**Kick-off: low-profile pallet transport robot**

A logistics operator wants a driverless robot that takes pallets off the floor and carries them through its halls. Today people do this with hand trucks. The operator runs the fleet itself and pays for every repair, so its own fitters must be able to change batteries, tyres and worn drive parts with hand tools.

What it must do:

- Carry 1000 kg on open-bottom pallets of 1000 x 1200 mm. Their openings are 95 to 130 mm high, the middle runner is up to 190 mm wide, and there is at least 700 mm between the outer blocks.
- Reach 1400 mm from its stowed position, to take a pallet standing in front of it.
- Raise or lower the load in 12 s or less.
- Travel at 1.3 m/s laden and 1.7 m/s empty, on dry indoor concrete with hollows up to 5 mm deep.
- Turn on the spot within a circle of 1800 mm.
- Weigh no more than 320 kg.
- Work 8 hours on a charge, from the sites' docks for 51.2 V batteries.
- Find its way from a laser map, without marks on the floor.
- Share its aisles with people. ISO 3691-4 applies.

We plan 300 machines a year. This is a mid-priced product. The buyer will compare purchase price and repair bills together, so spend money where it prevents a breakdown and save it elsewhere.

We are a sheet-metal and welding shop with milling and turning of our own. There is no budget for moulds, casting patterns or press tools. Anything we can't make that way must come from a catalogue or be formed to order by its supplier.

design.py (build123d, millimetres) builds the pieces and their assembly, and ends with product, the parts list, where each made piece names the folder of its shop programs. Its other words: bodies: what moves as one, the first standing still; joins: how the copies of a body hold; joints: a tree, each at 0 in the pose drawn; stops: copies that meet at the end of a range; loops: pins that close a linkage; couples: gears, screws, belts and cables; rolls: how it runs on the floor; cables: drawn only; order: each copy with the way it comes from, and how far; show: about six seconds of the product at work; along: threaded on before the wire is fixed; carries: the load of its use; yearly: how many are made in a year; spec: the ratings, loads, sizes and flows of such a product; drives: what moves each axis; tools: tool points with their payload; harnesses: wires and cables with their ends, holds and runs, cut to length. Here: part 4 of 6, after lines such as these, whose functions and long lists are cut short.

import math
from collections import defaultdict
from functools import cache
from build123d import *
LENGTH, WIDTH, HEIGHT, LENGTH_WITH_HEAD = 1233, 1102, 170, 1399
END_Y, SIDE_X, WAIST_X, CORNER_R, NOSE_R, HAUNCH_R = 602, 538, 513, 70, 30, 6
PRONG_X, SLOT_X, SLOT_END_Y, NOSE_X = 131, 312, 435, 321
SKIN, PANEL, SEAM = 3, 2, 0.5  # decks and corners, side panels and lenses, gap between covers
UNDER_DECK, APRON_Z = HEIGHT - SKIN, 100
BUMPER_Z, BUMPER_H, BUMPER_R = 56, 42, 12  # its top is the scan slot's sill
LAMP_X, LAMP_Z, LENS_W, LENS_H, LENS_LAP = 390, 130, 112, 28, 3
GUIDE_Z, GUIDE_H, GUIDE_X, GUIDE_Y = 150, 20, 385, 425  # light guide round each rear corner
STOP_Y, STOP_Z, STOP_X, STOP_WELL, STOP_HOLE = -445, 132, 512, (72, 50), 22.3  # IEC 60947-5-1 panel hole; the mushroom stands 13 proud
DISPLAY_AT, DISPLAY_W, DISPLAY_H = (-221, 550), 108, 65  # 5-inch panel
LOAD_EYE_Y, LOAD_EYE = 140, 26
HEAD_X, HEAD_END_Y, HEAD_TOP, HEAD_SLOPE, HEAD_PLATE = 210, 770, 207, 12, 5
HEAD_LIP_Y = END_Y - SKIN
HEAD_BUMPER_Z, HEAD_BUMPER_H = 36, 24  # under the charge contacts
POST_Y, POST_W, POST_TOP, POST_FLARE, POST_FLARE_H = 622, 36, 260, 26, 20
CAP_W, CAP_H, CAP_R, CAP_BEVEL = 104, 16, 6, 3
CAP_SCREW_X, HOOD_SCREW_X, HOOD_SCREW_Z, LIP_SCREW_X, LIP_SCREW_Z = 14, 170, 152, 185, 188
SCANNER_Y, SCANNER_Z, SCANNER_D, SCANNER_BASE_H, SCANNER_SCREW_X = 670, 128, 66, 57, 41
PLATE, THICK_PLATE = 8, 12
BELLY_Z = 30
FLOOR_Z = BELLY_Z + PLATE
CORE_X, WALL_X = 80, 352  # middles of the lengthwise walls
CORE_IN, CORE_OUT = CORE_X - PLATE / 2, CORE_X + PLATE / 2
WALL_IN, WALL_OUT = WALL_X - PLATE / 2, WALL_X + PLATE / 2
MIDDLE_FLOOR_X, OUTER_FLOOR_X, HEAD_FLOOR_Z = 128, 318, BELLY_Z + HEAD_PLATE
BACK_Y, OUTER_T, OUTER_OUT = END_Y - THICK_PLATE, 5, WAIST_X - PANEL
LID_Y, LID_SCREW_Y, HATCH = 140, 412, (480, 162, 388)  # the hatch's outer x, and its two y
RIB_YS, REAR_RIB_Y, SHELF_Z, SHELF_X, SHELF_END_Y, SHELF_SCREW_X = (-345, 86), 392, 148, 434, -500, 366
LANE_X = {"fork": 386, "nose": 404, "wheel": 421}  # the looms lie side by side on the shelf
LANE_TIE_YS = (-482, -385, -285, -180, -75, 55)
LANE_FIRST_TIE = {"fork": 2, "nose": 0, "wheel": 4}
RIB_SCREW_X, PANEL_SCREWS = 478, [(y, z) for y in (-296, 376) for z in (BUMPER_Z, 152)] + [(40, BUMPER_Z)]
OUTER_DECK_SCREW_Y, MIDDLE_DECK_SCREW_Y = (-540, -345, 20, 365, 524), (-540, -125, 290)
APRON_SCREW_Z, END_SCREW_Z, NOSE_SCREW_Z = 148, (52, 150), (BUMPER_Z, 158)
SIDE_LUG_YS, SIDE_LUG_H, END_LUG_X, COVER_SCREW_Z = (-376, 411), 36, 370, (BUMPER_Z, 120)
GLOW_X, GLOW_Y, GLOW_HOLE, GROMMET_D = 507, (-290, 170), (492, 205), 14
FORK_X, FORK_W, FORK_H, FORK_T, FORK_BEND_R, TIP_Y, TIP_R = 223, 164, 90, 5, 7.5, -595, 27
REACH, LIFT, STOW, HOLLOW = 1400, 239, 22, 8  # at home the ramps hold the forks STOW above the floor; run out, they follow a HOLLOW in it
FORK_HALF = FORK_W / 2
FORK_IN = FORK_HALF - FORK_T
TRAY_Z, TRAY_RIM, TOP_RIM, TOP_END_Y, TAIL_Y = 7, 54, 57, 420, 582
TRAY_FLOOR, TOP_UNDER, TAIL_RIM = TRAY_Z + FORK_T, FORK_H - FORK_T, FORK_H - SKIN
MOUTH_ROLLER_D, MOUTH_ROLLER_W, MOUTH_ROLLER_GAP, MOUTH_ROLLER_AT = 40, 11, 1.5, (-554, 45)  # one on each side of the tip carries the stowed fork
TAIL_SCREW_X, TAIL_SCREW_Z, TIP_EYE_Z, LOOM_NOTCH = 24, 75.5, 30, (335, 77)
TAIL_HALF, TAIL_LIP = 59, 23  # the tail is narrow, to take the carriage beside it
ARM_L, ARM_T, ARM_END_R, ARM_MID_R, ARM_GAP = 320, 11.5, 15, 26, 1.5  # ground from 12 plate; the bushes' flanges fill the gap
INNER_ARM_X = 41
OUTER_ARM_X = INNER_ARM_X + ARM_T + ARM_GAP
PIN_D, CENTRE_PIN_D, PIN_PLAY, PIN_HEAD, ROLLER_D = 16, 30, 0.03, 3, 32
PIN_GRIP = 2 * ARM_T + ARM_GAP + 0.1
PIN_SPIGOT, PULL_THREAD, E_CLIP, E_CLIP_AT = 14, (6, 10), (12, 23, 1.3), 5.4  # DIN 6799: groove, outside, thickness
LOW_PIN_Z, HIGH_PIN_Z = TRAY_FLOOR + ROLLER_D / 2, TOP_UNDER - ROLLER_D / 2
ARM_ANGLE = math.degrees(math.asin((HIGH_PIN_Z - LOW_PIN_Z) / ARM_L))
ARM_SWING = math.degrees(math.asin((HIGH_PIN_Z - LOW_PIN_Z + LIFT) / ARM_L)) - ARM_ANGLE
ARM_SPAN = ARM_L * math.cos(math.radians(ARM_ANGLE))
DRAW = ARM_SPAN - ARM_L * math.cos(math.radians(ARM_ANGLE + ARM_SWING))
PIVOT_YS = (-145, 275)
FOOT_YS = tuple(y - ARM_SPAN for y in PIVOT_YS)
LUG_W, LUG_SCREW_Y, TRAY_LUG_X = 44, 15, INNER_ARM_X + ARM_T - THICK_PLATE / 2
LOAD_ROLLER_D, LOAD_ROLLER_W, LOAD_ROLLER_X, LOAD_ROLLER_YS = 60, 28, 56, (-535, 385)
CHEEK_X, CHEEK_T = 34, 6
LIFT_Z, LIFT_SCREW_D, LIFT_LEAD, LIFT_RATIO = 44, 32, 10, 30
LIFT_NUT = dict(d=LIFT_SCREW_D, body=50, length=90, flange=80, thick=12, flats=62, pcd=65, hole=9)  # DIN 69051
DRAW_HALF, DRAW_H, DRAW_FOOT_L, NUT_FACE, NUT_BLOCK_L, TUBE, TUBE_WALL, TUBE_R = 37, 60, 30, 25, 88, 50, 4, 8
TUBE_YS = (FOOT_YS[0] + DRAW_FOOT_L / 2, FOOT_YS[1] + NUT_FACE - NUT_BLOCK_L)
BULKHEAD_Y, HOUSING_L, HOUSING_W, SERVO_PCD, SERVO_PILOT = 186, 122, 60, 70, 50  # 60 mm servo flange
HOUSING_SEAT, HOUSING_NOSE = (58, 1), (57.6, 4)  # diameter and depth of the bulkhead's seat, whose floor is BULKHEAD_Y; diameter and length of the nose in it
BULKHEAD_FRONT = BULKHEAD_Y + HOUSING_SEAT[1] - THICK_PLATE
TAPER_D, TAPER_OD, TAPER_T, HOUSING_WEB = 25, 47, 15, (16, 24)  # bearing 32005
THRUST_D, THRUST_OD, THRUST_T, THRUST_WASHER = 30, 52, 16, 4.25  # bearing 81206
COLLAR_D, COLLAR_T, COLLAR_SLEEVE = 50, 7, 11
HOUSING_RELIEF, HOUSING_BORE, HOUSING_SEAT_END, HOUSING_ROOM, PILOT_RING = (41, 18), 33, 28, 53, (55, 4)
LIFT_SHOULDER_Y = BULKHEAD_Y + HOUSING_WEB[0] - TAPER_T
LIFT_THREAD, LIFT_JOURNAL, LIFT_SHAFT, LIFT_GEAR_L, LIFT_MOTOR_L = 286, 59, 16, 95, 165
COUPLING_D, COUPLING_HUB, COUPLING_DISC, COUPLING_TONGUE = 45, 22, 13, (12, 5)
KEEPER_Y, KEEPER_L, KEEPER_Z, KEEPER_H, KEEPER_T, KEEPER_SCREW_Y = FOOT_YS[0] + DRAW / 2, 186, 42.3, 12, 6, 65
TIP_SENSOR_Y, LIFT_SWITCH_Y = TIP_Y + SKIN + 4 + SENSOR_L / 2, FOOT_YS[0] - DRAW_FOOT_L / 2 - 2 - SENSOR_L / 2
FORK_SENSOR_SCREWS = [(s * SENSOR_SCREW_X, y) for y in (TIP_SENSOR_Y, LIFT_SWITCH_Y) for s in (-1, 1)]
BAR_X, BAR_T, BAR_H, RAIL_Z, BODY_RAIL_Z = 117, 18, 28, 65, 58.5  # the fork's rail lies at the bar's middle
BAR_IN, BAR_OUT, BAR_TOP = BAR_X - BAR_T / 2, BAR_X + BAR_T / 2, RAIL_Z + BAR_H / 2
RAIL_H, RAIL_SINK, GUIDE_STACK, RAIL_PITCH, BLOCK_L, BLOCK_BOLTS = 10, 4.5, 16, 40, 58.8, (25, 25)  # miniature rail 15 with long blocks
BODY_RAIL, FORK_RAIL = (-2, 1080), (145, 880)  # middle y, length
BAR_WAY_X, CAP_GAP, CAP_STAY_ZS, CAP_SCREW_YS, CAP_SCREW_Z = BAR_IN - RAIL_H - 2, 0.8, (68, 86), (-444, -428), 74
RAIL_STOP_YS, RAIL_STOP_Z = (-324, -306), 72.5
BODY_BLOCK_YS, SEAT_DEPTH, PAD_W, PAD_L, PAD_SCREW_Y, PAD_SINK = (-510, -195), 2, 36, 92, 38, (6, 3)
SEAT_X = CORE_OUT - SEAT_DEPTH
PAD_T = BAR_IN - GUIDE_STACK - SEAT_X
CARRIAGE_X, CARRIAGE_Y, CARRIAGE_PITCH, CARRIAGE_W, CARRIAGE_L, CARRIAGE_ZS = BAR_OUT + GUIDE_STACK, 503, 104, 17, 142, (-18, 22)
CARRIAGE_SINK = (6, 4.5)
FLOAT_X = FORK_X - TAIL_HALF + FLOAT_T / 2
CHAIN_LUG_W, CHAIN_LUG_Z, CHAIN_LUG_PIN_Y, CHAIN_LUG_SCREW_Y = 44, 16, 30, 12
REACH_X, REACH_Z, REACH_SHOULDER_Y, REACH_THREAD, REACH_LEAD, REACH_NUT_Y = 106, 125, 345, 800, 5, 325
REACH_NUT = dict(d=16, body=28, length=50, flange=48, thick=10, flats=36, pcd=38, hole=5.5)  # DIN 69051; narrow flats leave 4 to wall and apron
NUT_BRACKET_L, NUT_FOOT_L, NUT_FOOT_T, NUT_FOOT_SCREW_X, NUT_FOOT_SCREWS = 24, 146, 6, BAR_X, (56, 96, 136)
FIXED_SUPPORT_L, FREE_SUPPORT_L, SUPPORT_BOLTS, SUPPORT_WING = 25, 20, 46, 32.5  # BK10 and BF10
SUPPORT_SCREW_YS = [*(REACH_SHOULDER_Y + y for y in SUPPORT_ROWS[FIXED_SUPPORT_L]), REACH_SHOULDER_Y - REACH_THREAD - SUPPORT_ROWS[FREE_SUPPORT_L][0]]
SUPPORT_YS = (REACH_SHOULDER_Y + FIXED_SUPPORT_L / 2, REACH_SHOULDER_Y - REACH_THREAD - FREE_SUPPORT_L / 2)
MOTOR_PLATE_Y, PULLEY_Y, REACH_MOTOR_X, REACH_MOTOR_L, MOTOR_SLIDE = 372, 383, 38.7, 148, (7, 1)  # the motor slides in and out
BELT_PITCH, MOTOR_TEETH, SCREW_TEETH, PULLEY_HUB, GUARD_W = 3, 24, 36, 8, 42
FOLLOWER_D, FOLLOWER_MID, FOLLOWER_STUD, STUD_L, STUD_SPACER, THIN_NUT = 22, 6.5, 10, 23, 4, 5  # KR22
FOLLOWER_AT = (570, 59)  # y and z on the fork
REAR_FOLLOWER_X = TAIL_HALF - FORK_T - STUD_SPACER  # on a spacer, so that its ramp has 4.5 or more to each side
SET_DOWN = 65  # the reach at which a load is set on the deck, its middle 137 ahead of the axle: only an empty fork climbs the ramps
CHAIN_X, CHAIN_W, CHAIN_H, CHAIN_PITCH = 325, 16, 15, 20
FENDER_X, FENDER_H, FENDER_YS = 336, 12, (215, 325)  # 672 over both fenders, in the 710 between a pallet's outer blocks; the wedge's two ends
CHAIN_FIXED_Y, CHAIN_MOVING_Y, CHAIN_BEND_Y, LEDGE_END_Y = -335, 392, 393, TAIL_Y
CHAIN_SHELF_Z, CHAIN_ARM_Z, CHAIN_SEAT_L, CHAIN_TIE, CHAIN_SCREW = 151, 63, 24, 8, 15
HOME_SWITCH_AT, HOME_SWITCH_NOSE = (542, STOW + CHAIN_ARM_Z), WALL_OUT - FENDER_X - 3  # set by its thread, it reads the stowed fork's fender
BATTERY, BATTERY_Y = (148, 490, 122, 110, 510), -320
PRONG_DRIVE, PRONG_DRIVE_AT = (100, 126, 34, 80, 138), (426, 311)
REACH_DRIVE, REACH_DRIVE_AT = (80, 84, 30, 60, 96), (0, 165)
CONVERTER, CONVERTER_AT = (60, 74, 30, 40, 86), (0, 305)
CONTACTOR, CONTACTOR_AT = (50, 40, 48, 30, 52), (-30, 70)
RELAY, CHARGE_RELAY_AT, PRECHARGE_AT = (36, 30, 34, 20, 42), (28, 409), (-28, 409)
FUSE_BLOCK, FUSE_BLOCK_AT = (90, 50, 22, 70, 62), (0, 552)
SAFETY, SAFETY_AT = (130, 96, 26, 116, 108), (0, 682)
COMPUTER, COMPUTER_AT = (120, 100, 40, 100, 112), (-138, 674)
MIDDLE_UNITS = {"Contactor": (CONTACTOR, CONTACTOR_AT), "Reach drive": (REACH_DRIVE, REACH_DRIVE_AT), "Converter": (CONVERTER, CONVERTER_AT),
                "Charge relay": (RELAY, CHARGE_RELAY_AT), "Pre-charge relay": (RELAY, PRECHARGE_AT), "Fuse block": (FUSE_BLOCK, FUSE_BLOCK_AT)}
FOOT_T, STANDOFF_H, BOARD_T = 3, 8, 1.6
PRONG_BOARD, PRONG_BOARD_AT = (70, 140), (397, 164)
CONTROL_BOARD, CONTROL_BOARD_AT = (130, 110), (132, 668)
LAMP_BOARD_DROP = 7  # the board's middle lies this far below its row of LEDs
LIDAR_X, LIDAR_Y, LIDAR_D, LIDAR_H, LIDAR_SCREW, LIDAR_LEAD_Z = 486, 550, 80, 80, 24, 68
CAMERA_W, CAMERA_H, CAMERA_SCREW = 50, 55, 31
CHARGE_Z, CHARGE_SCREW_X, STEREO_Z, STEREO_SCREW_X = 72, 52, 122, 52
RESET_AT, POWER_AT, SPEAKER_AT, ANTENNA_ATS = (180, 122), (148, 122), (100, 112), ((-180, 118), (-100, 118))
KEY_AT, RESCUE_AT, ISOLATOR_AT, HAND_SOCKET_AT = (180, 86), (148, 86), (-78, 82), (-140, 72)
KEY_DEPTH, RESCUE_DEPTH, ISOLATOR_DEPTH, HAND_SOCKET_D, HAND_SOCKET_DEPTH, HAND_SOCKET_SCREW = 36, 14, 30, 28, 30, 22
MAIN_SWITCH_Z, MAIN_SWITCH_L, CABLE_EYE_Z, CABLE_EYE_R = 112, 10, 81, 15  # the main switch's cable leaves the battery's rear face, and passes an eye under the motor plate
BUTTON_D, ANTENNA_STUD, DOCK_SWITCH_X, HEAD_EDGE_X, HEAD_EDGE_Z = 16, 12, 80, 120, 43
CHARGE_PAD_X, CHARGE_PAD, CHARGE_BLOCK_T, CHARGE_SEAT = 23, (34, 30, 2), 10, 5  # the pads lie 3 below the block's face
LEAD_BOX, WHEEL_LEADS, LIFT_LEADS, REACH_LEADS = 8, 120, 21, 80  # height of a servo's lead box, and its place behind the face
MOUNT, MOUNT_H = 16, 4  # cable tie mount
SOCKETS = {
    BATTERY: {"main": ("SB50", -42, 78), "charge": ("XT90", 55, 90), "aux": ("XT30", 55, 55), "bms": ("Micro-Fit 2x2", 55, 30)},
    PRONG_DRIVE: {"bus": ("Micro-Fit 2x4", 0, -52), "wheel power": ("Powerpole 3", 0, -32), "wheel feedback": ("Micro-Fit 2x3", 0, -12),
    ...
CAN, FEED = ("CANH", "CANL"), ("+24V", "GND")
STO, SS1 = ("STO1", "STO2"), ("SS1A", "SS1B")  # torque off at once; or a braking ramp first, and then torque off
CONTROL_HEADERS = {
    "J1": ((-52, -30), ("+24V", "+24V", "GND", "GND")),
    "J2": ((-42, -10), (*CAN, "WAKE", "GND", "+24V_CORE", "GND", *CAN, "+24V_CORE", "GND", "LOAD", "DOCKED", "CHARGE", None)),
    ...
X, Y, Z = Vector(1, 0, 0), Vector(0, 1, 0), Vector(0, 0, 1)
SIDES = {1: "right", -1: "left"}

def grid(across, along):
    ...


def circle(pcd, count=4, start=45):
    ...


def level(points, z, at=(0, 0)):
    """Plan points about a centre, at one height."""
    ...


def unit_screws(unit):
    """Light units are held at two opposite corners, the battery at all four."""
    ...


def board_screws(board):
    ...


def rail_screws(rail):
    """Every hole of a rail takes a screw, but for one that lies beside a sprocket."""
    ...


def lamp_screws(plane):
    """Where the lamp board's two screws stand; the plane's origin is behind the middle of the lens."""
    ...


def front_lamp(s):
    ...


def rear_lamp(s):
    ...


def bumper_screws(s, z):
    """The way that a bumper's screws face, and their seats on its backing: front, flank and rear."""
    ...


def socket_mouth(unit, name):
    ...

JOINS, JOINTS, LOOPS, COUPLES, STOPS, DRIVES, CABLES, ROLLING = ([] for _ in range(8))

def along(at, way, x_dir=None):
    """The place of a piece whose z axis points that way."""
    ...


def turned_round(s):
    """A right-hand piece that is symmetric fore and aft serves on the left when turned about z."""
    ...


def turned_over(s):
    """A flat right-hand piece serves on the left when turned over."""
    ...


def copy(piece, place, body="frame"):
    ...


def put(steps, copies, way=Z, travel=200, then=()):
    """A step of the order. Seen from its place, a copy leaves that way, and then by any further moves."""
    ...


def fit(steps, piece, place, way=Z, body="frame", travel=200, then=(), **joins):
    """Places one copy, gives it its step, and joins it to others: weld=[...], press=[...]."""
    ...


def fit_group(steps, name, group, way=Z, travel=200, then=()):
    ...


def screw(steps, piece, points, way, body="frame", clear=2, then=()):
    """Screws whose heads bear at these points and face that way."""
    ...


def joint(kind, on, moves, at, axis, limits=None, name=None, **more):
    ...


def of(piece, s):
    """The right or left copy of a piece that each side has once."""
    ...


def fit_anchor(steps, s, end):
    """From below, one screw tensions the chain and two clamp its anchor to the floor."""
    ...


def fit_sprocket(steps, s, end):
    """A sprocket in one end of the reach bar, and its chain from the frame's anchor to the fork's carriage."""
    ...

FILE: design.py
def fit_reach(steps, s):
    """A ball screw moves the bar half the stroke; two chains over its sprockets carry the fork twice as far."""
    bar, spindle, rotor, reach = (f"{SIDES[s]} {name}" for name in ("reach bar", "reach screw", "reach rotor", "reach"))
    hand, out = SIDES[s].title(), s * X
    for y in BODY_BLOCK_YS:
        group = []
        fit(group, "Guide pad", along((s * SEAT_X, y, BODY_RAIL_Z), out, Z))
        fit(group, "Guide block", along((s * BAR_IN, y, BODY_RAIL_Z), -out, Z), out)
        screw(group, "Cap screw M3x10", [(s * (SEAT_X + PAD_SINK[1]), y + v, BODY_RAIL_Z + u) for u, v in grid(*BLOCK_BOLTS)], -out)
        fit_group(steps, f"{SIDES[s]} guide at {-y}", group, out, 20)
        screw(steps, "Cap screw M5x16", [(s * (SEAT_X + PAD_T), y + end * PAD_SCREW_Y, BODY_RAIL_Z) for end in SIDES], out)

    group = []
    fit(group, f"{hand} reach bar", Pos(s * BAR_X, 0, 0), body=bar)
    fit_sprocket(group, s, 1)
    for piece, rail, z, way in (("Body rail", BODY_RAIL, BODY_RAIL_Z, -out), ("Fork rail", FORK_RAIL, RAIL_Z, out)):
        seat = Vector(s * BAR_X, 0, z) + way * BAR_T / 2
        fit(group, piece, along(seat + Y * rail[0], way, Z), way, bar)
        screw(group, "Cap screw M3x10", [seat + Y * y + way * (RAIL_H - RAIL_SINK) for y in rail_screws(rail)], way, bar)
    fit_group(steps, bar, group, -Y, 1250)
    for end in SIDES:
        fit_anchor(steps, s, end)

    axis, group = Vector(s * REACH_X, 0, REACH_Z), []
    shoulder, far_end = axis + Y * REACH_SHOULDER_Y, axis + Y * (REACH_SHOULDER_Y - REACH_THREAD)
    ball_screw = [copy("Reach screw", along(shoulder, -Y), spindle), copy("Reach nut", along(axis + Y * REACH_NUT_Y, -Y, Z), bar)]
    put(group, ball_screw)
    fit(group, f"{hand} nut bracket", Pos(0, REACH_NUT_Y, 0), -Y, bar, 900)
    screw(group, "Cap screw M5x20", [axis + Vector(u, REACH_NUT_Y + REACH_NUT["thick"], v) for u, v in circle(REACH_NUT["pcd"])], Y, bar)
    for kind, at, way in (("Fixed", shoulder, Y), ("Free", far_end, -Y)):
        race = copy(f"{kind} support race", along(at, way), spindle)
        put(group, [copy(f"{kind} support", along(at, way, out)), race], way, 80)
        JOINS.append([race, ball_screw[0], "press"])
    fit(group, "Lock nut M10", along(shoulder + Y * FIXED_SUPPORT_L, Y), Y, spindle)
    driven = fit(group, "Screw pulley", along(axis + Y * PULLEY_Y, Y, Z), Y, spindle)
    screw(group, "Set screw M4x5", [axis + Vector(0, PULLEY_Y + PULLEY_HUB / 2, 8.5)], Z, spindle)
    fit_group(steps, spindle, group)
    for y in SUPPORT_YS:
        fit(steps, "Support packing", Pos(s * (SEAT_X + SEAT_DEPTH / 2), y, REACH_Z))
    screw(steps, "Cap screw M6x40", [(s * (CORE_OUT + SUPPORT_WING), y, REACH_Z + v * SUPPORT_BOLTS / 2) for y in SUPPORT_SCREW_YS for v in SIDES], out, clear=20)
    screw(steps, "Sunk screw M5x16", [(s * NUT_FOOT_SCREW_X, REACH_NUT_Y - y, BAR_TOP) for y in NUT_FOOT_SCREWS], Z, bar, then=[60 * out, 200 * Z])

    face, group = Vector(s * REACH_MOTOR_X, MOTOR_PLATE_Y, REACH_Z), []
    motor = [copy("Reach motor", along(face, Y, -Z)), copy("Reach rotor", along(face, Y), rotor)]
    put(group, motor)
    driver = fit(group, "Motor pulley", along((face.X, PULLEY_Y, REACH_Z), Y, Z), Y, rotor)
    screw(group, "Set screw M4x5", [(face.X, PULLEY_Y + PULLEY_HUB / 2, REACH_Z + 12)], Z, rotor)
    steps.extend([{"group": rotor, "steps": group}, {"put": ["@" + rotor], "path": [-40 * Y, 100 * Z]}])
    steps.append({"put": [copy("Motor clamp", along(face + Y * PLATE, Y))], "path": [30 * Y, 100 * Z]})
    belt = copy("Reach belt", along(axis + Y * (PULLEY_Y + PULLEY_HUB + 6.5), Y, out))
    steps.append({"put": [belt], "in_place": "threaded"})  # with the motor slid towards the screw; drawn back again, the motor tensions it
    screw(steps, "Cap screw M5x25", [face + Vector(u, -8, v) for u, v in circle(SERVO_PCD)], -Y)

    joint("slide", "frame", f"{SIDES[s]} carriage", (s * CARRIAGE_X, CARRIAGE_Y, RAIL_Z), -Y, [0, REACH], reach)
    joint("slide", "frame", bar, (s * BAR_IN, sum(BODY_BLOCK_YS) / 2, BODY_RAIL_Z), -Y, [0, REACH / 2])
    joint("hinge", "frame", spindle, shoulder, Y)
    joint("hinge", "frame", rotor, face, Y)
    COUPLES.extend([{"follows": bar, "drive": reach, "ratio": 0.5, "cable": True},
                    {"follows": spindle, "drive": bar, "ratio": 360 / REACH_LEAD, "between": ball_screw, "unit": True},
                    {"follows": rotor, "drive": spindle, "between": [driver, driven], "belt": belt}])
    # 1.27 N m x 1.5 on a lead of 5 at 0.85, halved by the chains; the drive's current limit sets the peak
    DRIVES.append({"joint": reach, "by": motor, "rated": 1000, "peak": 1900, "speed": 330, "brake": True})


def close_reach(steps, s):
    """Once the fork is on its rail."""
    bar, out = f"{SIDES[s]} reach bar", s * X
    fit(steps, "Rail stop", Pos(s * (BAR_OUT + THICK_PLATE / 2), 0, 0), body=bar)
    screw(steps, "Sunk screw M5x30", [(s * BAR_IN, y, RAIL_STOP_Z) for y in RAIL_STOP_YS], -out, bar, 40)
    fit_sprocket(steps, s, -1)
    group = []
    stay = fit(group, f"{SIDES[s].title()} cap stay", Pos(), body=bar)
    fit(group, "Bar cap", Pos(0, SKIN / 2 - END_Y, 0) * turned_round(s), -Y, bar, weld=[stay])
    fit_group(steps, f"{SIDES[s]} bar cap", group, -Y)
    screw(steps, "Sunk screw M4x10", [(s * (BAR_IN - SKIN), y, CAP_SCREW_Z) for y in CAP_SCREW_YS], -out, bar, 40)


def build_scissor(s, u, pivot_y, name):
    """One pair of crossed arms on side u of fork s. The outer arm pivots in the tray, the inner one under the top."""
    tray, top, drawbar = (f"{SIDES[s]} {part}" for part in ("fork", "fork top", "drawbar"))
    outer, inner, out, steps = f"{name} outer arm", f"{name} inner arm", u * X, []
    foot_y = pivot_y - ARM_SPAN
    centre, hung, rolling = ((pivot_y + foot_y) / 2, (LOW_PIN_Z + HIGH_PIN_Z) / 2), (pivot_y, HIGH_PIN_Z), (foot_y, HIGH_PIN_Z)

    def spot(x, y, z):
        return Vector(s * FORK_X + u * x, y, z + STOW)

    def fit_arm(piece, body, x, lean, *seats):
        group = []
        arm = fit(group, piece, Pos(spot(x + ARM_T / 2, *centre)) * Rot(lean * ARM_ANGLE, 0, 0), body=body)
        face, way = (x + ARM_T, out) if lean > 0 else (x, -out)  # the flanges lie between the arms
        bushes = [copy(bush, along(spot(face, *at), -way), body) for bush, at in seats]
        put(group, bushes, way, 20)
        JOINS.extend([bush, arm, "press"] for bush in bushes)
        fit_group(steps, body, group, out, 30)
        return arm

    fit_arm("Inner arm", inner, INNER_ARM_X, 1, ("End bush", (foot_y, LOW_PIN_Z)), ("End bush", hung))
    fit(steps, "Centre washer", along(spot(INNER_ARM_X + ARM_T, *centre), out), out, inner, 30)
    arm = fit_arm("Scissor arm", outer, OUTER_ARM_X, -1, ("End bush", (pivot_y, LOW_PIN_Z)), ("Centre bush", centre))
    fit(steps, "Centre pin", along(spot(INNER_ARM_X + ARM_T, *centre), -out), out, inner, 40)
    fit(steps, "Centre cap", along(spot(INNER_ARM_X, *centre), out), -out, inner, 20)
    screw(steps, "Sunk screw M10x25", [spot(INNER_ARM_X - PIN_HEAD, *centre)], -out, inner)
    lug = fit(steps, "Top lug", Pos(spot(OUTER_ARM_X + ARM_T / 2, *hung)), out, top, 30)
    for piece, seat, body, at in (("End pin", lug, top, hung), ("Roller pin", arm, outer, rolling)):
        pin = fit(steps, piece, along(spot(OUTER_ARM_X + ARM_T, *at), -out), out, body, 40, press=[seat])
        if seat == arm:
            fit(steps, "Scissor roller", along(spot(INNER_ARM_X, *at), out), -out, f"{name} top roller", 40)
            joint("hinge", outer, f"{name} top roller", spot(INNER_ARM_X + ARM_T / 2, *at), X)
        fit(steps, "Circlip 16", along(spot(OUTER_ARM_X + ARM_T - PIN_GRIP, *at), -out), -out, body, 10, snap=[pin])

    joint("hinge", tray, outer, spot(OUTER_ARM_X + ARM_T / 2, pivot_y, LOW_PIN_Z), X, [-ARM_SWING, 0])
    joint("hinge", outer, inner, spot(OUTER_ARM_X + ARM_T / 2, *centre), X, [0, 2 * ARM_SWING])
    LOOPS.extend([{"between": [inner, top], "at": spot(INNER_ARM_X + ARM_T / 2, *hung), "axis": X},
                  {"between": [inner, drawbar], "at": spot(INNER_ARM_X + ARM_T / 2, foot_y, LOW_PIN_Z), "axis": X}])
    return steps


def build_lift(s):
    """Drawbar, scissors, ball screw and gearmotor, built on the bench and lowered into the tray as one."""
    tray, drawbar, spindle, rotor, lift = (f"{SIDES[s]} {name}" for name in ("fork", "drawbar", "lift screw", "lift rotor", "lift"))
    axis, steps = Vector(s * FORK_X, 0, LIFT_Z + STOW), []
    joint("slide", tray, f"{SIDES[s]} fork top", (axis.X, sum(PIVOT_YS) / 2, HIGH_PIN_Z + STOW), Z, [0, LIFT], lift)
    joint("slide", tray, drawbar, axis + Y * sum(FOOT_YS) / 2, Y, [0, DRAW])
    tube = fit(steps, "Drawbar tube", Pos(axis + Y * sum(TUBE_YS) / 2), body=drawbar)
    fit(steps, "Drawbar foot", Pos(axis + Y * FOOT_YS[0]), -Y, drawbar, weld=[tube])
    journals = fit(steps, "Nut block", Pos(axis + Y * FOOT_YS[1]), Y, drawbar, weld=[tube])
    axle = fit(steps, "Foot pin", along((axis.X, FOOT_YS[0], LOW_PIN_Z + STOW), X), X, drawbar)
    screw(steps, "Set screw M4x5", [(axis.X, FOOT_YS[0] - (PIN_D - PIN_PLAY) / 2 - 5, LOW_PIN_Z + STOW)], -Y, drawbar, 5)

    nut_face = axis + Y * (FOOT_YS[1] + NUT_FACE)
    ball_screw = [copy("Lift screw", along(axis + Y * LIFT_SHOULDER_Y, -Y), spindle), copy("Lift nut", along(nut_face, -Y), drawbar)]
    put(steps, ball_screw, Y)
    screw(steps, "Cap screw M8x25", [nut_face + Vector(u, LIFT_NUT["thick"], v) for u, v in circle(LIFT_NUT["pcd"])], Y, drawbar)
    front, rear = (along(axis + Y * (BULKHEAD_Y + web), way) for web, way in zip(HOUSING_WEB, (-Y, Y)))
    fit(steps, "Taper cone", front, Y, spindle, press=ball_screw[:1])
    group = []
    fit(group, "Thrust housing", along(axis + Y * BULKHEAD_Y, Y), body=tray)
    fit(group, "Taper cup", front, -Y, tray)  # cup and washer are a push fit; the lock nut draws them against the web
    fit(group, "Thrust washer", rear, Y, tray)
    fit_group(steps, f"{SIDES[s]} thrust housing", group, Y)
    fit(steps, "Thrust rollers", rear, Y, spindle)  # these take the screw's pull; the taper bearing only centres it
    fit(steps, "Thrust collar", rear * Pos(0, 0, THRUST_T), Y, spindle)
    fit(steps, "Lock nut M25", rear * Pos(0, 0, THRUST_T + COLLAR_T), Y, spindle)
    hub = axis + Y * (LIFT_SHOULDER_Y + LIFT_JOURNAL)
    put(steps, [copy("Coupling", along(hub, Y), spindle), copy("Coupling disc", along(hub + Y * COUPLING_HUB, Y), spindle),
                copy("Coupling", along(hub + Y * (2 * COUPLING_HUB + COUPLING_DISC), -Y, Z), spindle)], Y)
    face = axis + Y * (BULKHEAD_Y + HOUSING_L)
    fit(steps, "Pilot ring", along(face - Y * PILOT_RING[1], Y), Y, tray)
    unit = [copy("Lift reducer", along(face, -Y), tray), copy("Lift output", along(face, -Y, Z), spindle),
            copy("Lift motor", along(face + Y * LIFT_GEAR_L, -Y, Z), tray), copy("Lift rotor", along(face + Y * LIFT_GEAR_L, -Y), rotor)]
    put(steps, unit, Y)
    screw(steps, "Cap screw M5x20", [face + Vector(u, 8, v) for u, v in circle(SERVO_PCD)], Y, tray)

    for end, pivot_y, y, pin in zip(("front", "rear"), PIVOT_YS, FOOT_YS, (axle, journals)):
        for u in SIDES:
            name, out = f"{SIDES[s]} {end} {'outboard' if u == s else 'inboard'}", u * X
            foot = Vector(axis.X, y, LOW_PIN_Z + STOW)
            fit_group(steps, f"{name} scissor", build_scissor(s, u, pivot_y, name), out, 60)
            fit(steps, "Scissor roller", along(foot + out * OUTER_ARM_X, out), out, f"{name} foot roller", 40)
            joint("hinge", drawbar, f"{name} foot roller", foot + out * (OUTER_ARM_X + ARM_T / 2), X)
            fit(steps, "Circlip 16", along(foot + out * (INNER_ARM_X + PIN_GRIP), out), out, drawbar, 20, snap=[pin])

    joint("hinge", tray, spindle, axis + Y * (BULKHEAD_Y + sum(HOUSING_WEB) / 2), Y)
    joint("hinge", tray, rotor, face + Y * LIFT_GEAR_L, Y)
    COUPLES.extend([{"follows": spindle, "drive": drawbar, "ratio": -360 / LIFT_LEAD, "between": ball_screw, "unit": True},
                    {"follows": rotor, "drive": spindle, "ratio": LIFT_RATIO, "between": [unit[3], unit[1]], "unit": True}])
    # 1.9 N m x 30 x 0.94 pulls the drawbar with 30 kN: 5.3 kN where a pallet is met at 105, and more from there up.
    # The current limit sets the peak, 70 N m at the coupling; the brake has 1.4 N m to hold.
    DRIVES.append({"joint": lift, "by": unit[2:], "rated": 5300, "peak": 7000, "speed": 24, "brake": True})
    return steps


def build_fork(s):
    body, top, carriage = (f"{SIDES[s]} {name}" for name in ("fork", "fork top", "carriage"))
    origin, steps, seats = Vector(s * FORK_X, 0, STOW), [], {}

    def spot(x, y, z):
        return origin + Vector(x, y, z)

    def fit_pin(piece, u, y, z):
        pin = fit(steps, piece, along(spot(u * FORK_HALF, y, z), -u * X), u * X, body, 60, press=[seats[u, y]])
        fit(steps, "E-clip", along(spot(u * (FORK_HALF - E_CLIP_AT), y, z), -u * X, -Z), body=body, travel=60, snap=[pin])

    # Its weight keeps the fork on its three ramps at home, and on the floor once it is out: at -STOW where that is level.
    joint("slide", carriage, body, (s * FLOAT_X, CARRIAGE_Y, RAIL_Z), Z, [-STOW - HOLLOW, 0], f"{SIDES[s]} float",
          holds_by="load", after={f"{SIDES[s]} reach": SET_DOWN})
    # the tray's weldment: MIG welded, then its pin holes are reamed in line and the bulkhead's seat is faced
    tray = fit(steps, "Fork tray", Pos(origin), body=body)
    for u in SIDES:
        for y in PIVOT_YS:
            seats[u, y] = fit(steps, "Tray lug", Pos(spot(u * TRAY_LUG_X, y, LOW_PIN_Z)), body=body, weld=[tray])
    bulkhead = fit(steps, "Thrust bulkhead", Pos(spot(0, BULKHEAD_Y, LIFT_Z)), body=body, weld=[tray])
    for u in SIDES:
        seats[u, LOAD_ROLLER_YS[0]] = fit(steps, "Roller cheek", Pos(spot(u * CHEEK_X, LOAD_ROLLER_YS[0], LOAD_ROLLER_D / 2)), body=body, weld=[tray])
        seats[u, LOAD_ROLLER_YS[1]] = fit(steps, "Drive rib", Pos(spot(u * CHEEK_X, 0, 0)), body=body, weld=[tray, bulkhead])
    slotted = fit(steps, "Float plate", Pos(s * FLOAT_X, 0, STOW), body=body, weld=[tray])
    fit(steps, "Tail wall", Pos(spot(s * (TAIL_HALF - FORK_T / 2), 0, 0)), body=body, weld=[tray])
    chain_end = Vector(s * CHAIN_X, CHAIN_MOVING_Y, CHAIN_ARM_Z + STOW)
    ledge = fit(steps, "Chain arm", Pos(chain_end - Z * FORK_T / 2) * turned_over(s), body=body, weld=[tray])
    fit(steps, "Chain fender", Pos(chain_end + Z * FENDER_H / 2) * turned_over(s), body=body, weld=[ledge])  # from outside, and dressed flush
    fit(steps, "Tail plate", Pos(spot(0, TAIL_Y - FORK_T / 2, 0)) * turned_round(s), body=body, weld=[tray, slotted])
    fit(steps, "Lower tip", Pos(origin), body=body, weld=[tray])

    # Inside the tail, the rear follower passes no front ramp. A spacer lies on each side of the wall.
    follower, seat, out = f"{SIDES[s]} rear follower", spot(s * REAR_FOLLOWER_X, *FOLLOWER_AT), -s * X
    fit(steps, "Follower spacer", along(seat, -out, Z), body=body)
    put(steps, [copy("Follower stud", along(seat, out), body), copy("Follower ring", along(seat, out), follower)], out, STUD_L + 2, [-6 * Y, 100 * Z])
    for piece, depth in (("Follower spacer", STUD_SPACER), ("Thin nut M10", 2 * STUD_SPACER), ("Thin nut M10", 2 * STUD_SPACER + THIN_NUT)):
        fit(steps, piece, along(seat - out * (FORK_T + depth), -out, Z), -out, body, STUD_L - depth)  # the nuts lock each other
    joint("hinge", body, follower, seat + out * FOLLOWER_MID, X)
    for u in SIDES:
        for end, y in zip(("front", "rear"), LOAD_ROLLER_YS):
            roller, centre = f"{SIDES[s]} {end} {'outboard' if u == s else 'inboard'} roller", spot(u * LOAD_ROLLER_X, y, LOAD_ROLLER_D / 2)
            put(steps, [copy("Roller race", along(centre, X), body), copy("Load roller", along(centre, X), roller)])
            fit_pin("Roller axle", u, y, LOAD_ROLLER_D / 2)
            joint("hinge", body, roller, centre, X)
        # a spanner holds the nut behind the wall, and a hex key turns the stud into it
        roller, seat, out = f"{SIDES[s]} {'outboard' if u == s else 'inboard'} mouth roller", spot(u * FORK_HALF, *MOUTH_ROLLER_AT), u * X
        fit(steps, "Thin nut M8", along(seat - out * FORK_T, -out, Z), body=body, travel=60)
        put(steps, [copy("Mouth roller stud", along(seat, out), body), copy("Mouth roller", along(seat, out), roller)], out, 20)
        joint("hinge", body, roller, seat + out * (MOUTH_ROLLER_GAP + MOUTH_ROLLER_W / 2), X)
    fit(steps, "Tip sensor", Pos(spot(0, TIP_SENSOR_Y, TRAY_FLOOR)), body=body)
    fit(steps, "Lift switch", Pos(spot(0, LIFT_SWITCH_Y, TRAY_FLOOR)), body=body)
    screw(steps, "Cap screw M3x8", [spot(x, y, TRAY_FLOOR + FOOT_T) for x, y in FORK_SENSOR_SCREWS], Z, body)

    fit_group(steps, f"{SIDES[s]} lift", build_lift(s), Y, HOUSING_SEAT[1] + 0.5, [200 * Z])
    screw(steps, "Cap screw M5x30", [spot(u, BULKHEAD_FRONT, LIFT_Z + v) for u, v in circle(SERVO_PCD)], -Y, body)
    for u in SIDES:
        for y in PIVOT_YS:
            fit_pin("Pivot pin", u, y, LOW_PIN_Z)
        keeper = copy("Keeper", Pos(spot(u * (FORK_IN - KEEPER_T / 2), KEEPER_Y, KEEPER_Z)), body)
        put(steps, [keeper])
        screw(steps, "Sunk screw M5x10", [spot(u * FORK_HALF, KEEPER_Y + v * KEEPER_SCREW_Y, KEEPER_Z) for v in SIDES], u * X, body)
    steps.extend(FORK_MOUNTING[s])

    # the carriage's shoes slide in the float plate, so that the floor carries the load
    group, out = [], s * X
    fit(group, "Fork carriage", Pos(s * CARRIAGE_X, CARRIAGE_Y, RAIL_Z) * turned_round(s), body=carriage)
    for y in (CARRIAGE_Y + v * CARRIAGE_PITCH / 2 for v in SIDES):
        fit(group, "Guide block", along((s * BAR_OUT, y, RAIL_Z), out, Z), -out, carriage)
        screw(group, "Cap screw M3x16", [(s * (CARRIAGE_X + CARRIAGE_W - CARRIAGE_SINK[1]), y + v, RAIL_Z + u) for u, v in grid(*BLOCK_BOLTS)], out, carriage)
        for piece in ("Float shoe", "Shoulder screw 12x20"):
            fit(group, piece, along((s * (CARRIAGE_X + CARRIAGE_W), y, RAIL_Z), out, Z), out, carriage, 50)
    fit(group, "Chain lug", Pos(0, CARRIAGE_Y, RAIL_Z + CHAIN_LUG_Z) * turned_round(s), body=carriage)
    screw(group, "Sunk screw M5x16", [(s * (CARRIAGE_X + CARRIAGE_W / 2), CARRIAGE_Y + v * CHAIN_LUG_SCREW_Y, RAIL_Z + CHAIN_LUG_Z + PLATE) for v in SIDES], Z, carriage)
    fit_group(steps, carriage, group)
    fit(steps, "Chain end", Pos(chain_end), body=body)
    screw(steps, "Sunk screw M4x8", [chain_end + (0, -CHAIN_SCREW, FOOT_T)], Z, body)
    fit(steps, "Tail cover", Pos(origin), body=body)
    screw(steps, "Sunk screw M4x10", [spot(u * TAIL_SCREW_X, TAIL_Y + SKIN, TAIL_SCREW_Z) for u in SIDES], Y, body)

    group = []
    channel = fit(group, "Fork top", Pos(origin), body=top)
    fit(group, "Upper tip", Pos(origin), -Z, top, weld=[channel])
    fit_group(steps, top, group)
    STOPS.append({"joint": f"{SIDES[s]} lift", "at": 0, "between": [channel, bulkhead]})
    screw(steps, "Sunk screw M5x16", [spot(u, y + v, FORK_H) for y in PIVOT_YS for u, v in grid(2 * OUTER_ARM_X + ARM_T, 2 * LUG_SCREW_Y)], Z, top)
    return steps


def fit_chain(steps, s):
    end = Vector(s * CHAIN_X, CHAIN_FIXED_Y, CHAIN_SHELF_Z)
    fit(steps, "Chain end", Pos(end))
    screw(steps, "Sunk screw M4x8", [end + (0, -CHAIN_SCREW, FOOT_T)], Z)
    steps.append({"put": [copy("Energy chain", Pos(s * CHAIN_X, 0, 0))], "in_place": "threaded"})


def fit_unit(steps, piece, unit, at, z=FLOOR_Z, s=1, aside=()):
    steps.append({"put": [copy(piece, Pos(s * at[0], at[1], z))], "path": [*aside, 200 * Z]})
    heads = [(s * x, y, z) for x, y, z in level(unit_screws(unit), z + FOOT_T, at)]
    screw(steps, {BATTERY: "Cap screw M6x10", COMPUTER: "Cap screw M4x8", SAFETY: "Cap screw M4x8"}.get(unit, "Cap screw M4x10"), heads, Z)


def fit_board(steps, piece, board, at, z, aside=()):
    put(steps, [copy("Standoff", Pos(p)) for p in level(board_screws(board), z, at)], Z, 20)
    fit(steps, piece, Pos(*at, z + STANDOFF_H), travel=40, then=[*aside, 160 * Z])
    screw(steps, "Cap screw M3x6", level(board_screws(board), z + STANDOFF_H + BOARD_T, at), Z)


def fit_middle_electrics(steps):
    fit(steps, "Floor camera", Pos(0, 0, FLOOR_Z))
    screw(steps, "Cap screw M4x10", [(s * CAMERA_SCREW, 0, FLOOR_Z + FOOT_T) for s in SIDES], Z)
    for piece, (unit, at) in MIDDLE_UNITS.items():
        fit_unit(steps, piece, unit, at)


def fit_head(steps):
    def on_end(x, z, inside=False):
        return along((x, HEAD_END_Y - inside * HEAD_PLATE, z), Y)

    fit_unit(steps, "Computer", COMPUTER, COMPUTER_AT, HEAD_FLOOR_Z)
    fit_board(steps, "Control board", CONTROL_BOARD, CONTROL_BOARD_AT, HEAD_FLOOR_Z)
    put(steps, [copy("Charge block", on_end(0, CHARGE_Z)), *(copy("Charge pad", on_end(s * CHARGE_PAD_X, CHARGE_Z)) for s in SIDES)], Y)
    screw(steps, "Button screw M4x10", [(s * CHARGE_SCREW_X, HEAD_END_Y + CHARGE_SEAT, CHARGE_Z) for s in SIDES], Y)
    fit(steps, "Dock switch", on_end(DOCK_SWITCH_X, CHARGE_Z, True), -Y, travel=15)
    fit(steps, "Head bumper", Pos(0, 0, HEAD_BUMPER_Z), Y, glue=["Head tray-1", "Head plate-1", "Back wall-1"])
    fit(steps, "Stereo camera", on_end(0, STEREO_Z, True), -Y, travel=15)
    screw(steps, "Button screw M4x10", [(s * STEREO_SCREW_X, HEAD_END_Y, STEREO_Z) for s in SIDES], Y)
    fit(steps, "Speaker", on_end(*SPEAKER_AT, True) * Rot(180, 0, 0), -Y, travel=15, glue=["Head plate-1"])
    for piece, spots in (("Push button", (RESET_AT, POWER_AT)), ("Aerial", ANTENNA_ATS), ("Key switch", [KEY_AT]), ("Rescue socket", [RESCUE_AT]),
                         ("Isolator knob", [ISOLATOR_AT]), ("Hand charge socket", [HAND_SOCKET_AT])):
        put(steps, [copy(piece, on_end(*at)) for at in spots], Y, 40)
    screw(steps, "Button screw M4x10", [(HAND_SOCKET_AT[0] + s * HAND_SOCKET_SCREW, HEAD_END_Y + FOOT_T, HAND_SOCKET_AT[1]) for s in SIDES], Y)
    put(steps, [copy(piece, Pos(0, SCANNER_Y, SCANNER_Z)) for piece in ("Scanner base", "Scanner window")])
    screw(steps, "Cap screw M4x10", [(s * SCANNER_SCREW_X, SCANNER_Y, SCANNER_Z + FOOT_T) for s in SIDES], Z)

def fit_battery(steps):
    """A push-pull cable joins its main switch to the knob on the head, which no load covers."""
    fit_unit(steps, "Battery", BATTERY, (0, BATTERY_Y))
    x, z = ISOLATOR_AT
    way = ((0, BATTERY_Y + BATTERY[1] / 2 + MAIN_SWITCH_L, MAIN_SWITCH_Z), (0, 10, MAIN_SWITCH_Z), (0, 220, CABLE_EYE_Z), (0, MOTOR_PLATE_Y + PLATE, CABLE_EYE_Z),
           (-50, 560, 92), (-52, END_Y, 92), (x, HEAD_END_Y - ISOLATOR_DEPTH, z))
    CABLES.append({"d": 5, "finish": "black plastic", "through": [["frame", point, Y] for point in way]})


def fit_lamp(steps, plane, cover, lens, lens_place, way):
    """Two studs welded in the cover, the lens bonded behind its window, and the board on the studs."""
    back = -plane.z_dir
    for p in lamp_screws(plane):
        fit(steps, "Weld stud", along(p, plane.z_dir), back, travel=20, weld=[cover])
    fit(steps, lens, lens_place, way, travel=20, glue=[cover])
    fit(steps, "Lamp board", plane.location * Pos(0, -LAMP_BOARD_DROP, -BOARD_T), back, travel=20)
    screw(steps, "Cap screw M3x6", [p + back * BOARD_T for p in lamp_screws(plane)], back)


def fit_prong(steps, s):
    """Electrics and side covers of an outer prong."""
    hand, out = SIDES[s].title(), s * X
    fit(steps, "Home switch", along((s * WALL_OUT, *HOME_SWITCH_AT), -out), out, travel=30)
    fit_unit(steps, "Prong drive", PRONG_DRIVE, PRONG_DRIVE_AT, s=s)
    fit_board(steps, "Prong board", PRONG_BOARD, (s * PRONG_BOARD_AT[0], PRONG_BOARD_AT[1]), FLOOR_Z, [90 * Y])
    for end in (-1, 1):
        fit(steps, "Corner laser", Pos(s * LIDAR_X, end * LIDAR_Y, FLOOR_Z))
        screw(steps, "Button screw M4x16", [(s * LIDAR_X + u * LIDAR_SCREW, end * LIDAR_Y, BELLY_Z) for u in SIDES], -Z)
    fit(steps, "Floor light", Pos(s * GLOW_X, 0, BELLY_Z), -Z, glue=[of("Outer floor", s)])

    fit(steps, f"{hand} skirt", Pos())
    group, button = [], along((s * STOP_X, STOP_Y, STOP_Z), out)
    nose = fit(group, f"{hand} nose", Pos())
    fit(group, "Stop well", Pos(s * STOP_X, STOP_Y, STOP_Z) * turned_round(s), -out, weld=[nose])
    fit_lamp(group, front_lamp(s), nose, "Lamp lens", along((s * LAMP_X, SKIN - END_Y, LAMP_Z), Y), Y)
    fit(group, "Stop button", button, out)
    fit(group, "Stop contacts", button, -out, travel=30)
    fit_group(steps, f"{SIDES[s]} nose", group, -Y, 11, [200 * Z])
    screw(steps, "Button screw M4x10", [(s * WALL_X, -END_Y, NOSE_SCREW_Z[1])], -Y)

    group = []
    corner = fit(group, f"{hand} corner", Pos())
    fit_lamp(group, rear_lamp(s), corner, "Light guide", Pos(0, 0, GUIDE_Z) * turned_over(s), -out - Y)
    fit_group(steps, f"{SIDES[s]} corner", group)
    screw(steps, "Button screw M4x10", [(s * SIDE_X, y, COVER_SCREW_Z[1]) for y in SIDE_LUG_YS], out)
    screw(steps, "Button screw M4x10", [(s * END_LUG_X, END_Y, COVER_SCREW_Z[1])], Y)

    fit(steps, "Side panel", Pos(s * (WAIST_X - PANEL / 2), 0, 0))
    screw(steps, "Button screw M4x10", [(s * WAIST_X, y, z) for y, z in PANEL_SCREWS if z != BUMPER_Z], out)
    # the bumper's screws go through its backing and the covers into the frame
    put(steps, [copy(piece, Pos(0, 0, BUMPER_Z) * turned_over(s)) for piece in ("Bumper", "Bumper backing")], out, 260)
    for way, seats in bumper_screws(s, BUMPER_Z):
        screw(steps, "Button screw M4x10", seats, way, clear=15)


def close_covers(steps):
    fit(steps, "End plate", Pos(0, -END_Y, 0), -Y)
    screw(steps, "Sunk screw M4x10", [(s * CORE_X, -END_Y, z) for s in SIDES for z in END_SCREW_Z], -Y)
    group = []
    deck = fit(group, "Cross deck", Pos())
    fit(group, "Display", Pos(*DISPLAY_AT, UNDER_DECK), -Z, glue=[deck])
    fit_group(steps, "cross deck", group)
    screw(steps, "Button screw M5x10", [(s * FORK_X, SLOT_END_Y, APRON_SCREW_Z) for s in SIDES], -Y)
    for piece in ("Middle deck", "Right deck", "Left deck"):
        fit(steps, piece, Pos())
    heads = [(FORK_X, END_Y - THICK_PLATE / 2), *((CORE_X, y) for y in MIDDLE_DECK_SCREW_Y),
             *((WALL_X, y) for y in OUTER_DECK_SCREW_Y), *((RIB_SCREW_X, y) for y in (*RIB_YS, LID_SCREW_Y))]
    screw(steps, "Sunk screw M4x10", [(s * x, y, HEIGHT) for s in SIDES for x, y in heads], Z)
    fit(steps, "Head hood", Pos())
    screw(steps, "Button screw M4x10", [(s * HOOD_SCREW_X, HEAD_END_Y + SKIN, HOOD_SCREW_Z) for s in SIDES], Y)
    screw(steps, "Sunk screw M4x10", [(s * LIP_SCREW_X, HEAD_LIP_Y, LIP_SCREW_Z) for s in SIDES], -Y)
    fit(steps, "Post cap", Pos(0, SCANNER_Y, POST_TOP))
    screw(steps, "Sunk screw M5x30", [(s * CAP_SCREW_X, POST_Y + THICK_PLATE / 2, POST_TOP + CAP_H) for s in SIDES], Z)


# ================================================================ wiring
HARNESSES, MOUNTING, FORK_MOUNTING = [], [], {s: [] for s in SIDES}
TAUT = 0.2  # slack between two ties of a straight stretch
SUPPLIES = (*FEED, "VIN", "RESCUE", "KEY", "RELEASE")
COLOURS = {**dict.fromkeys(SUPPLIES, "red"), "GND": "black", "CANH": "yellow", "CANL": "green"}
FEEDBACK = (("ENC_5V", 0.1), ("ENC_0V", 0.1), ("ENC_A", 0.1), ("ENC_B", 0.1), ("BRAKE_P", 0.4), ("BRAKE_N", 0.4))
CORE_COLOURS = "white brown green yellow grey pink blue red black violet grey-pink red-blue white-green brown-green".split()  # DIN 47100
JACKETS = {"2x0.14": 3, "3x0.14": 3, "4x0.14": 3.9, "8x0.14": 4.9, "14x0.14": 6.1, "4x0.34": 5.2}  # diameters of PUR control cables
SHELF_TOP, SAFETY_TOP = SHELF_Z + PANEL, HEAD_FLOOR_Z + SAFETY[2]
SAFETY_UNIT = ("Safety controller-1", SAFETY, (*SAFETY_AT, HEAD_FLOOR_Z))


class Loom:
    """One harness. Its places are given for the right side, and mirrored if s is -1."""

    def __init__(self, name, after, s=1):
        self.s, self.ends, self.holds, self.runs, self.wires, self.cables = s, {}, {}, [], [], []
        HARNESSES.append({"name": name, "after": after, "ends": self.ends, "holds": self.holds, "runs": self.runs, "wires": self.wires, "cables": self.cables})

    def sided(self, point):
        x, y, z = point
        return Vector(self.s * x, y, z)

    def end(self, name, on, by, at, out, row, **more):
        self.ends[name] = {"on": on, "by": by, "at": self.sided(at), "out": self.sided(out), "row": self.sided(row), **more}

    def header(self, ref, board, name=None, **more):
        self.ends[name or ref] = {"board": board, "ref": ref, "keyed": "by its label and the length of its branch", **more}

    def plug(self, name, on, unit, place, socket=None, **more):
        mouth = socket_mouth(unit, socket or name)
        self.ends[name] = {"on": on, "by": SOCKETS[unit][socket or name][0], "at": self.sided(place) + mouth.origin, "out": mouth.z_dir, "row": X,
                           "keyed": "by its label and the length of its branch", **more}

    def hold(self, name, at, way, **kind):
        self.holds[name] = {**kind, "at": self.sided(at), "along": self.sided(way)}

    def mount(self, name, on, at, up, way, bundle, aside=()):
        """A tie mount stuck on a face of the frame, and the tie that holds a bundle of that diameter on it."""
        base = copy("Tie mount", along(self.sided(at), self.sided(up), self.sided(way)))
        from_head = [(HEAD_END_Y - 30 - Vector(at).Y) * Y, 200 * Z] if Vector(at).Y > BACK_Y and up.Z else []  # round the scanner's shelf
        MOUNTING.append({"put": [base], "path": [*map(self.sided, aside), self.sided(up) * 20, *from_head]})
        JOINS.append([base, on, "glue"])
        self.hold(name, Vector(at) + up * (MOUNT_H + bundle / 2), way, tie=base)

    def row(self, names, on, first, step, up, bundle, aside=()):
        """A straight row of tie mounts; gives that stretch of the run."""
        via = []
        for k, name in enumerate(names.split()):
            self.mount(name, on, Vector(first) + step * k, up, step.normalized(), bundle, aside)
            via += [name, step.length + TAUT]
        return via[:-1]

    def lane(self, lane, bundle, **more):
        """Ties along the loom shelf; gives that stretch of the run."""
        via, ys = [], LANE_TIE_YS[LANE_FIRST_TIE[lane]:]
        for y, onward in zip(ys, (*ys[1:], ys[-1])):
            name = f"shelf{LANE_TIE_YS.index(y) + 1}"
            self.hold(name, (LANE_X[lane], y, SHELF_TOP + bundle / 2), Y, tie=of("Loom shelf", self.s), **more)
            via += [name, onward - y + TAUT]
        return via[:-1]

    def run(self, *via, **more):
        self.runs.append({"via": [self.sided(v) if isinstance(v, tuple) else v for v in via], **more})

    def pair(self, a, b, size, amps, nets=("+48V", "0V")):
        self.wires.extend([net, f"{a}.{k}", f"{b}.{k}", f"{size} {colour}", amps] for k, net, colour in zip((1, 2), nets, ("red", "black")))

    def fan_out(self, plug, nets, *devices, size="AWG24"):
        """Single wires go from the plug's pins in turn to the devices, each given as its end, pin count, amps and, if not 1, its first pin."""
        pins = iter(enumerate(nets, 1))
        for end, count, amps, *first in devices:
            bus, start = [], max(first, default=1)
            for far in range(start, start + count):
                pin, net = next(pins)
                rail = net.partition("_")[0]
                if net in CAN:
                    bus.append([net, str(pin), str(far), COLOURS[net], 0.05])
                else:
                    self.wires.append([net, f"{plug}.{pin}", f"{end}.{far}", f"{size} {COLOURS.get(rail, 'white')}", amps if rail in SUPPLIES else min(amps, 0.3)])
            if bus:
                self.cables.append({"kind": "2x0.14 twisted pair", "d": 2.4, "from": plug, "to": end, "cores": bus})

    def jacketed(self, plug, nets, *devices, kind="control cable", far_nets=None):
        """As fan_out, but each device has a cable of its own."""
        pins = iter(enumerate(nets, 1))
        for end, count, amps, *first in devices:
            cores = []
            for far, colour in enumerate(CORE_COLOURS[:count], max(first, default=1)):
                pin, net = next(pins)
                label = f"{net}>{far_nets[net]}" if net in (far_nets or {}) else net
                cores.append([label, str(pin), str(far), colour, 0.05 if net in CAN else amps if net.partition("_")[0] in SUPPLIES else min(amps, 0.3)])
            size, paired = f"{count}x{0.34 if amps > 0.5 else 0.14}", any(core[0] in CAN for core in cores)
            self.cables.append({"kind": f"{size} {'twisted pair ' * paired}{kind}", "d": JACKETS[size], "from": plug, "to": end, "cores": cores})

    def servo(self, size, amps):
        """Phases, brake and serial encoder from the end "motor" to the plugs "power" and "feedback"."""
        for k, (phase, colour) in enumerate(zip("UVW", ("brown", "black", "grey")), 1):
            self.wires.append([phase, f"motor.{k}", f"power.{k}", f"{size} silicone {colour}", amps])
        self.cables.append({"kind": "6x0.08 screened robot cable", "d": 3.7, "from": "motor", "to": "feedback",
                            "cores": [[net, str(k + 4), str(k + 1), CORE_COLOURS[k], load] for k, (net, load) in enumerate(FEEDBACK)]})


def wire_power():
    battery, fuse_top, contactor_top = ("Battery-1", BATTERY, (0, BATTERY_Y, FLOOR_Z)), FLOOR_Z + FUSE_BLOCK[2], FLOOR_Z + CONTACTOR[2]
    fuse_front = FUSE_BLOCK_AT[1] - FUSE_BLOCK[1] / 2
    loom = Loom("Battery lead", "Fuse block-1")
    loom.plug("main", *battery, after="Battery-1")
    loom.end("plus", "Contactor-1", "ring M6", (-20, 64, contactor_top), -Y, Z)
    loom.end("minus", "Fuse block-1", "ring M6", (-18, 536, fuse_top), -Y, Z)
    loom.run("main", 110, "plus")
    loom.run("main", 145, *loom.row("m1 m2 m3 m4", "Middle floor-1", (-65, 70, FLOOR_Z), 115 * Y, Z, 7.8), 130, "minus")
    loom.wires += [["BAT", "main.2", "plus.1", "16 mm2 silicone red", 46], ["0V", "main.1", "minus.1", "16 mm2 silicone black", 46]]

    loom = Loom("Switched lead", "Fuse block-1")
    loom.end("contactor", "Contactor-1", "ring M6", (-42, 76, contactor_top), Y, Z)
    loom.end("plus", "Fuse block-1", "ring M6", (-36, 536, fuse_top), -Y, Z)
    loom.end("fuse", "Fuse block-1", "ferrule", (-38, fuse_front, 52), -Y, X, pitch=7)
    loom.plug("supply", "Reach drive-1", REACH_DRIVE, (*REACH_DRIVE_AT, FLOOR_Z))
    loom.run("contactor", 145, *loom.row("m1 m2 m3", "Left core wall-1", (-CORE_IN, 220, 75), 105 * Y, X, 12.4), 110, "plus")
    loom.run("supply", 135, (-45, 160, 105), "m1")
    loom.run("m3", 105, "fuse")
    loom.wires.append(["SWITCHED", "contactor.1", "plus.1", "16 mm2 silicone red", 46])
    loom.pair("fuse", "supply", "AWG12 silicone", 18)

    loom = Loom("Pre-charge lead", "Fuse block-1")
    loom.end("relay", "Pre-charge relay-1", "lead", (PRECHARGE_AT[0], PRECHARGE_AT[1] + RELAY[1] / 2, 48), Y, X)
    loom.end("fuse", "Fuse block-1", "ferrule", (-22, fuse_front, 46), -Y, X)
    loom.run("relay", 105, "fuse")
    loom.wires.append(["PRECHARGE", "relay.1", "fuse.1", "0.75 mm2 red", 2.3])

    loom, (relay_x, relay_y) = Loom("Charge lead", "Fuse block-1"), CHARGE_RELAY_AT
    loom.plug("charge", *battery, after="Battery-1")
    for name, end in (("live", -1), ("dead", 1)):
        loom.end(name, "Charge relay-1", "ring M5", (relay_x, relay_y + end * 7, FLOOR_Z + RELAY[2]), end * Y, Z)
    over = loom.row("m5 m6", "Safety controller-1", (0, 645, SAFETY_TOP), 45 * Y, Z, 11.2)
    loom.run("charge", 140, *loom.row("m1 m2 m3 m4", "Right core wall-1", (CORE_IN, 60, 77), 135 * Y, -X, 11.2), 210, (10, 560, 80), *over)
    loom.run("m3", 78, "live")
    loom.run("dead", 230, (20, 500, 78), (10, 560, 80), "m5")
    for s, colour in ((1, "red"), (-1, "black")):
        loom.end(colour, of("Charge pad", s), "screw", (s * CHARGE_PAD_X, HEAD_END_Y - 12, CHARGE_Z), -Y, X, after="Battery-1")
    loom.end("bypass", "Charge relay-1", "ring M5", (relay_x + 10, relay_y - 7, FLOOR_Z + RELAY[2]), Y, Z)
    loom.end("socket", "Hand charge socket-1", "ferrule", (HAND_SOCKET_AT[0] + HAND_SOCKET_D / 2, HEAD_END_Y - 22, HAND_SOCKET_AT[1]), X, Y, pitch=6, after="Battery-1")
    loom.run("m6", 74, "red")
    loom.run("bypass", 65, "m4")
    loom.mount("m7", "Head tray-1", (-72, 753, HEAD_FLOOR_Z), Z, X, 11.2)
    loom.run("m6", 115, (-30, 735, 68), "m7", 62, "socket")
    loom.run("black", 75, "m7")
    loom.wires += [["CHARGE", "charge.1", "live.1", "6 mm2 silicone red", 20], ["PAD", "dead.1", "red.1", "6 mm2 silicone red", 20],
                   ["CHARGE", "bypass.1", "socket.1", "6 mm2 silicone red", 20],
                   ["0V", "charge.2", "socket.2", "6 mm2 silicone black", 20], ["0V", "socket.3", "black.1", "6 mm2 silicone black", 20]]


def wire_core():
    battery, drive = ("Battery-1", BATTERY, (0, BATTERY_Y, FLOOR_Z)), ("Reach drive-1", REACH_DRIVE, (*REACH_DRIVE_AT, FLOOR_Z))
    converter_y, converter_half = CONVERTER_AT[1], CONVERTER[1] / 2
    loom = Loom("Core loom", "Load sensor-1")
    loom.header("J1", "Control board-1")
    loom.header("J2", "Control board-1")
    loom.plug("core", *SAFETY_UNIT)
    loom.plug("aux", *battery)
    loom.plug("bms", *battery)
    loom.plug("bus", *drive)
    loom.end("coil", "Contactor-1", "lead", (CONTACTOR_AT[0] + CONTACTOR[0] / 2, 58, 55), X, Y)
    loom.end("load", "Load sensor-1", "lead", (0, LOAD_EYE_Y - 15, 154), -Y, X)
    loom.end("input", "Converter-1", "lead", (14, converter_y - converter_half, 55), -Y, X)
    loom.end("output", "Converter-1", "lead", (10, converter_y + converter_half, 60), Y, X)
    for name, piece in (("charge", "Charge relay"), ("precharge", "Pre-charge relay")):
        x, y = MIDDLE_UNITS[piece][1]
        loom.end(name, f"{piece}-1", "lead", (x, y - RELAY[1] / 2, 50), -Y, X)
    loom.mount("m6", "Scanner shelf-1", (42, 612, SCANNER_Z - PLATE), -Z, Y, 13.6)
    trunk = loom.row("m1 m2 m3 m4 m5", "Middle floor-1", (56, 0, FLOOR_Z), 112 * Y, Z, 13.6)
    loom.run("bms", 75, *trunk, 190, (44, 540, 98), "m6", 105, "J2", cover="braid")
    loom.run("aux", 90, "m1")
    loom.run("coil", 95, "m2")
    loom.run("load", 185, (25, 75, 120), (52, 75, 62), "m2")
    loom.run("bus", 135, (45, 150, 92), "m3")
    loom.run("m3", 70, "input")
    loom.run("m5", 116, (54, 388, 55), (42, 371, 53), "charge")
    loom.run("m5", 174, (54, 388, 55), (30, 366, 46), (-10, 368, 44), "precharge")
    loom.run("output", 135, (52, 385, 60), "m5")
    loom.run("m6", 85, "J1")
    loom.run("m6", 75, "core")
    loom.jacketed("J2", CONTROL_HEADERS["J2"][1], ("bms", 4, 0.05), ("bus", 4, 0.9), ("load", 3, 0.05), ("charge", 2, 0.1))
    loom.jacketed("core", ("COIL_P", "COIL_N", "MIRROR_A", "MIRROR_B", "PRE_P", "PRE_N", *STO), ("coil", 4, 0.3), ("precharge", 2, 0.05), ("bus", 2, 0.02, 5))
    loom.pair("aux", "input", "0.75 mm2", 4, ("AUX", "0V"))
    loom.wires.append(["AUX", "aux.1", "precharge.3", "0.75 mm2 red", 2.3])
    loom.fan_out("J1", CONTROL_HEADERS["J1"][1], ("output", 4, 4), size="0.75 mm2")

    for s, side in SIDES.items():
        loom = Loom(f"{side.title()} reach loom", "Battery-1", s)
        loom.end("motor", of("Reach motor", s), "lead", (REACH_MOTOR_X, MOTOR_PLATE_Y - REACH_LEADS - 20, REACH_Z - 30 - LEAD_BOX / 2), -Y, X)
        loom.plug("power", *drive, f"{side} power")
        loom.plug("feedback", *drive, f"{side} feedback")
        loom.run("motor", 95, "power")
        loom.run("motor", 146, (28, 195, 116), "feedback")
        loom.servo("AWG16", 10)
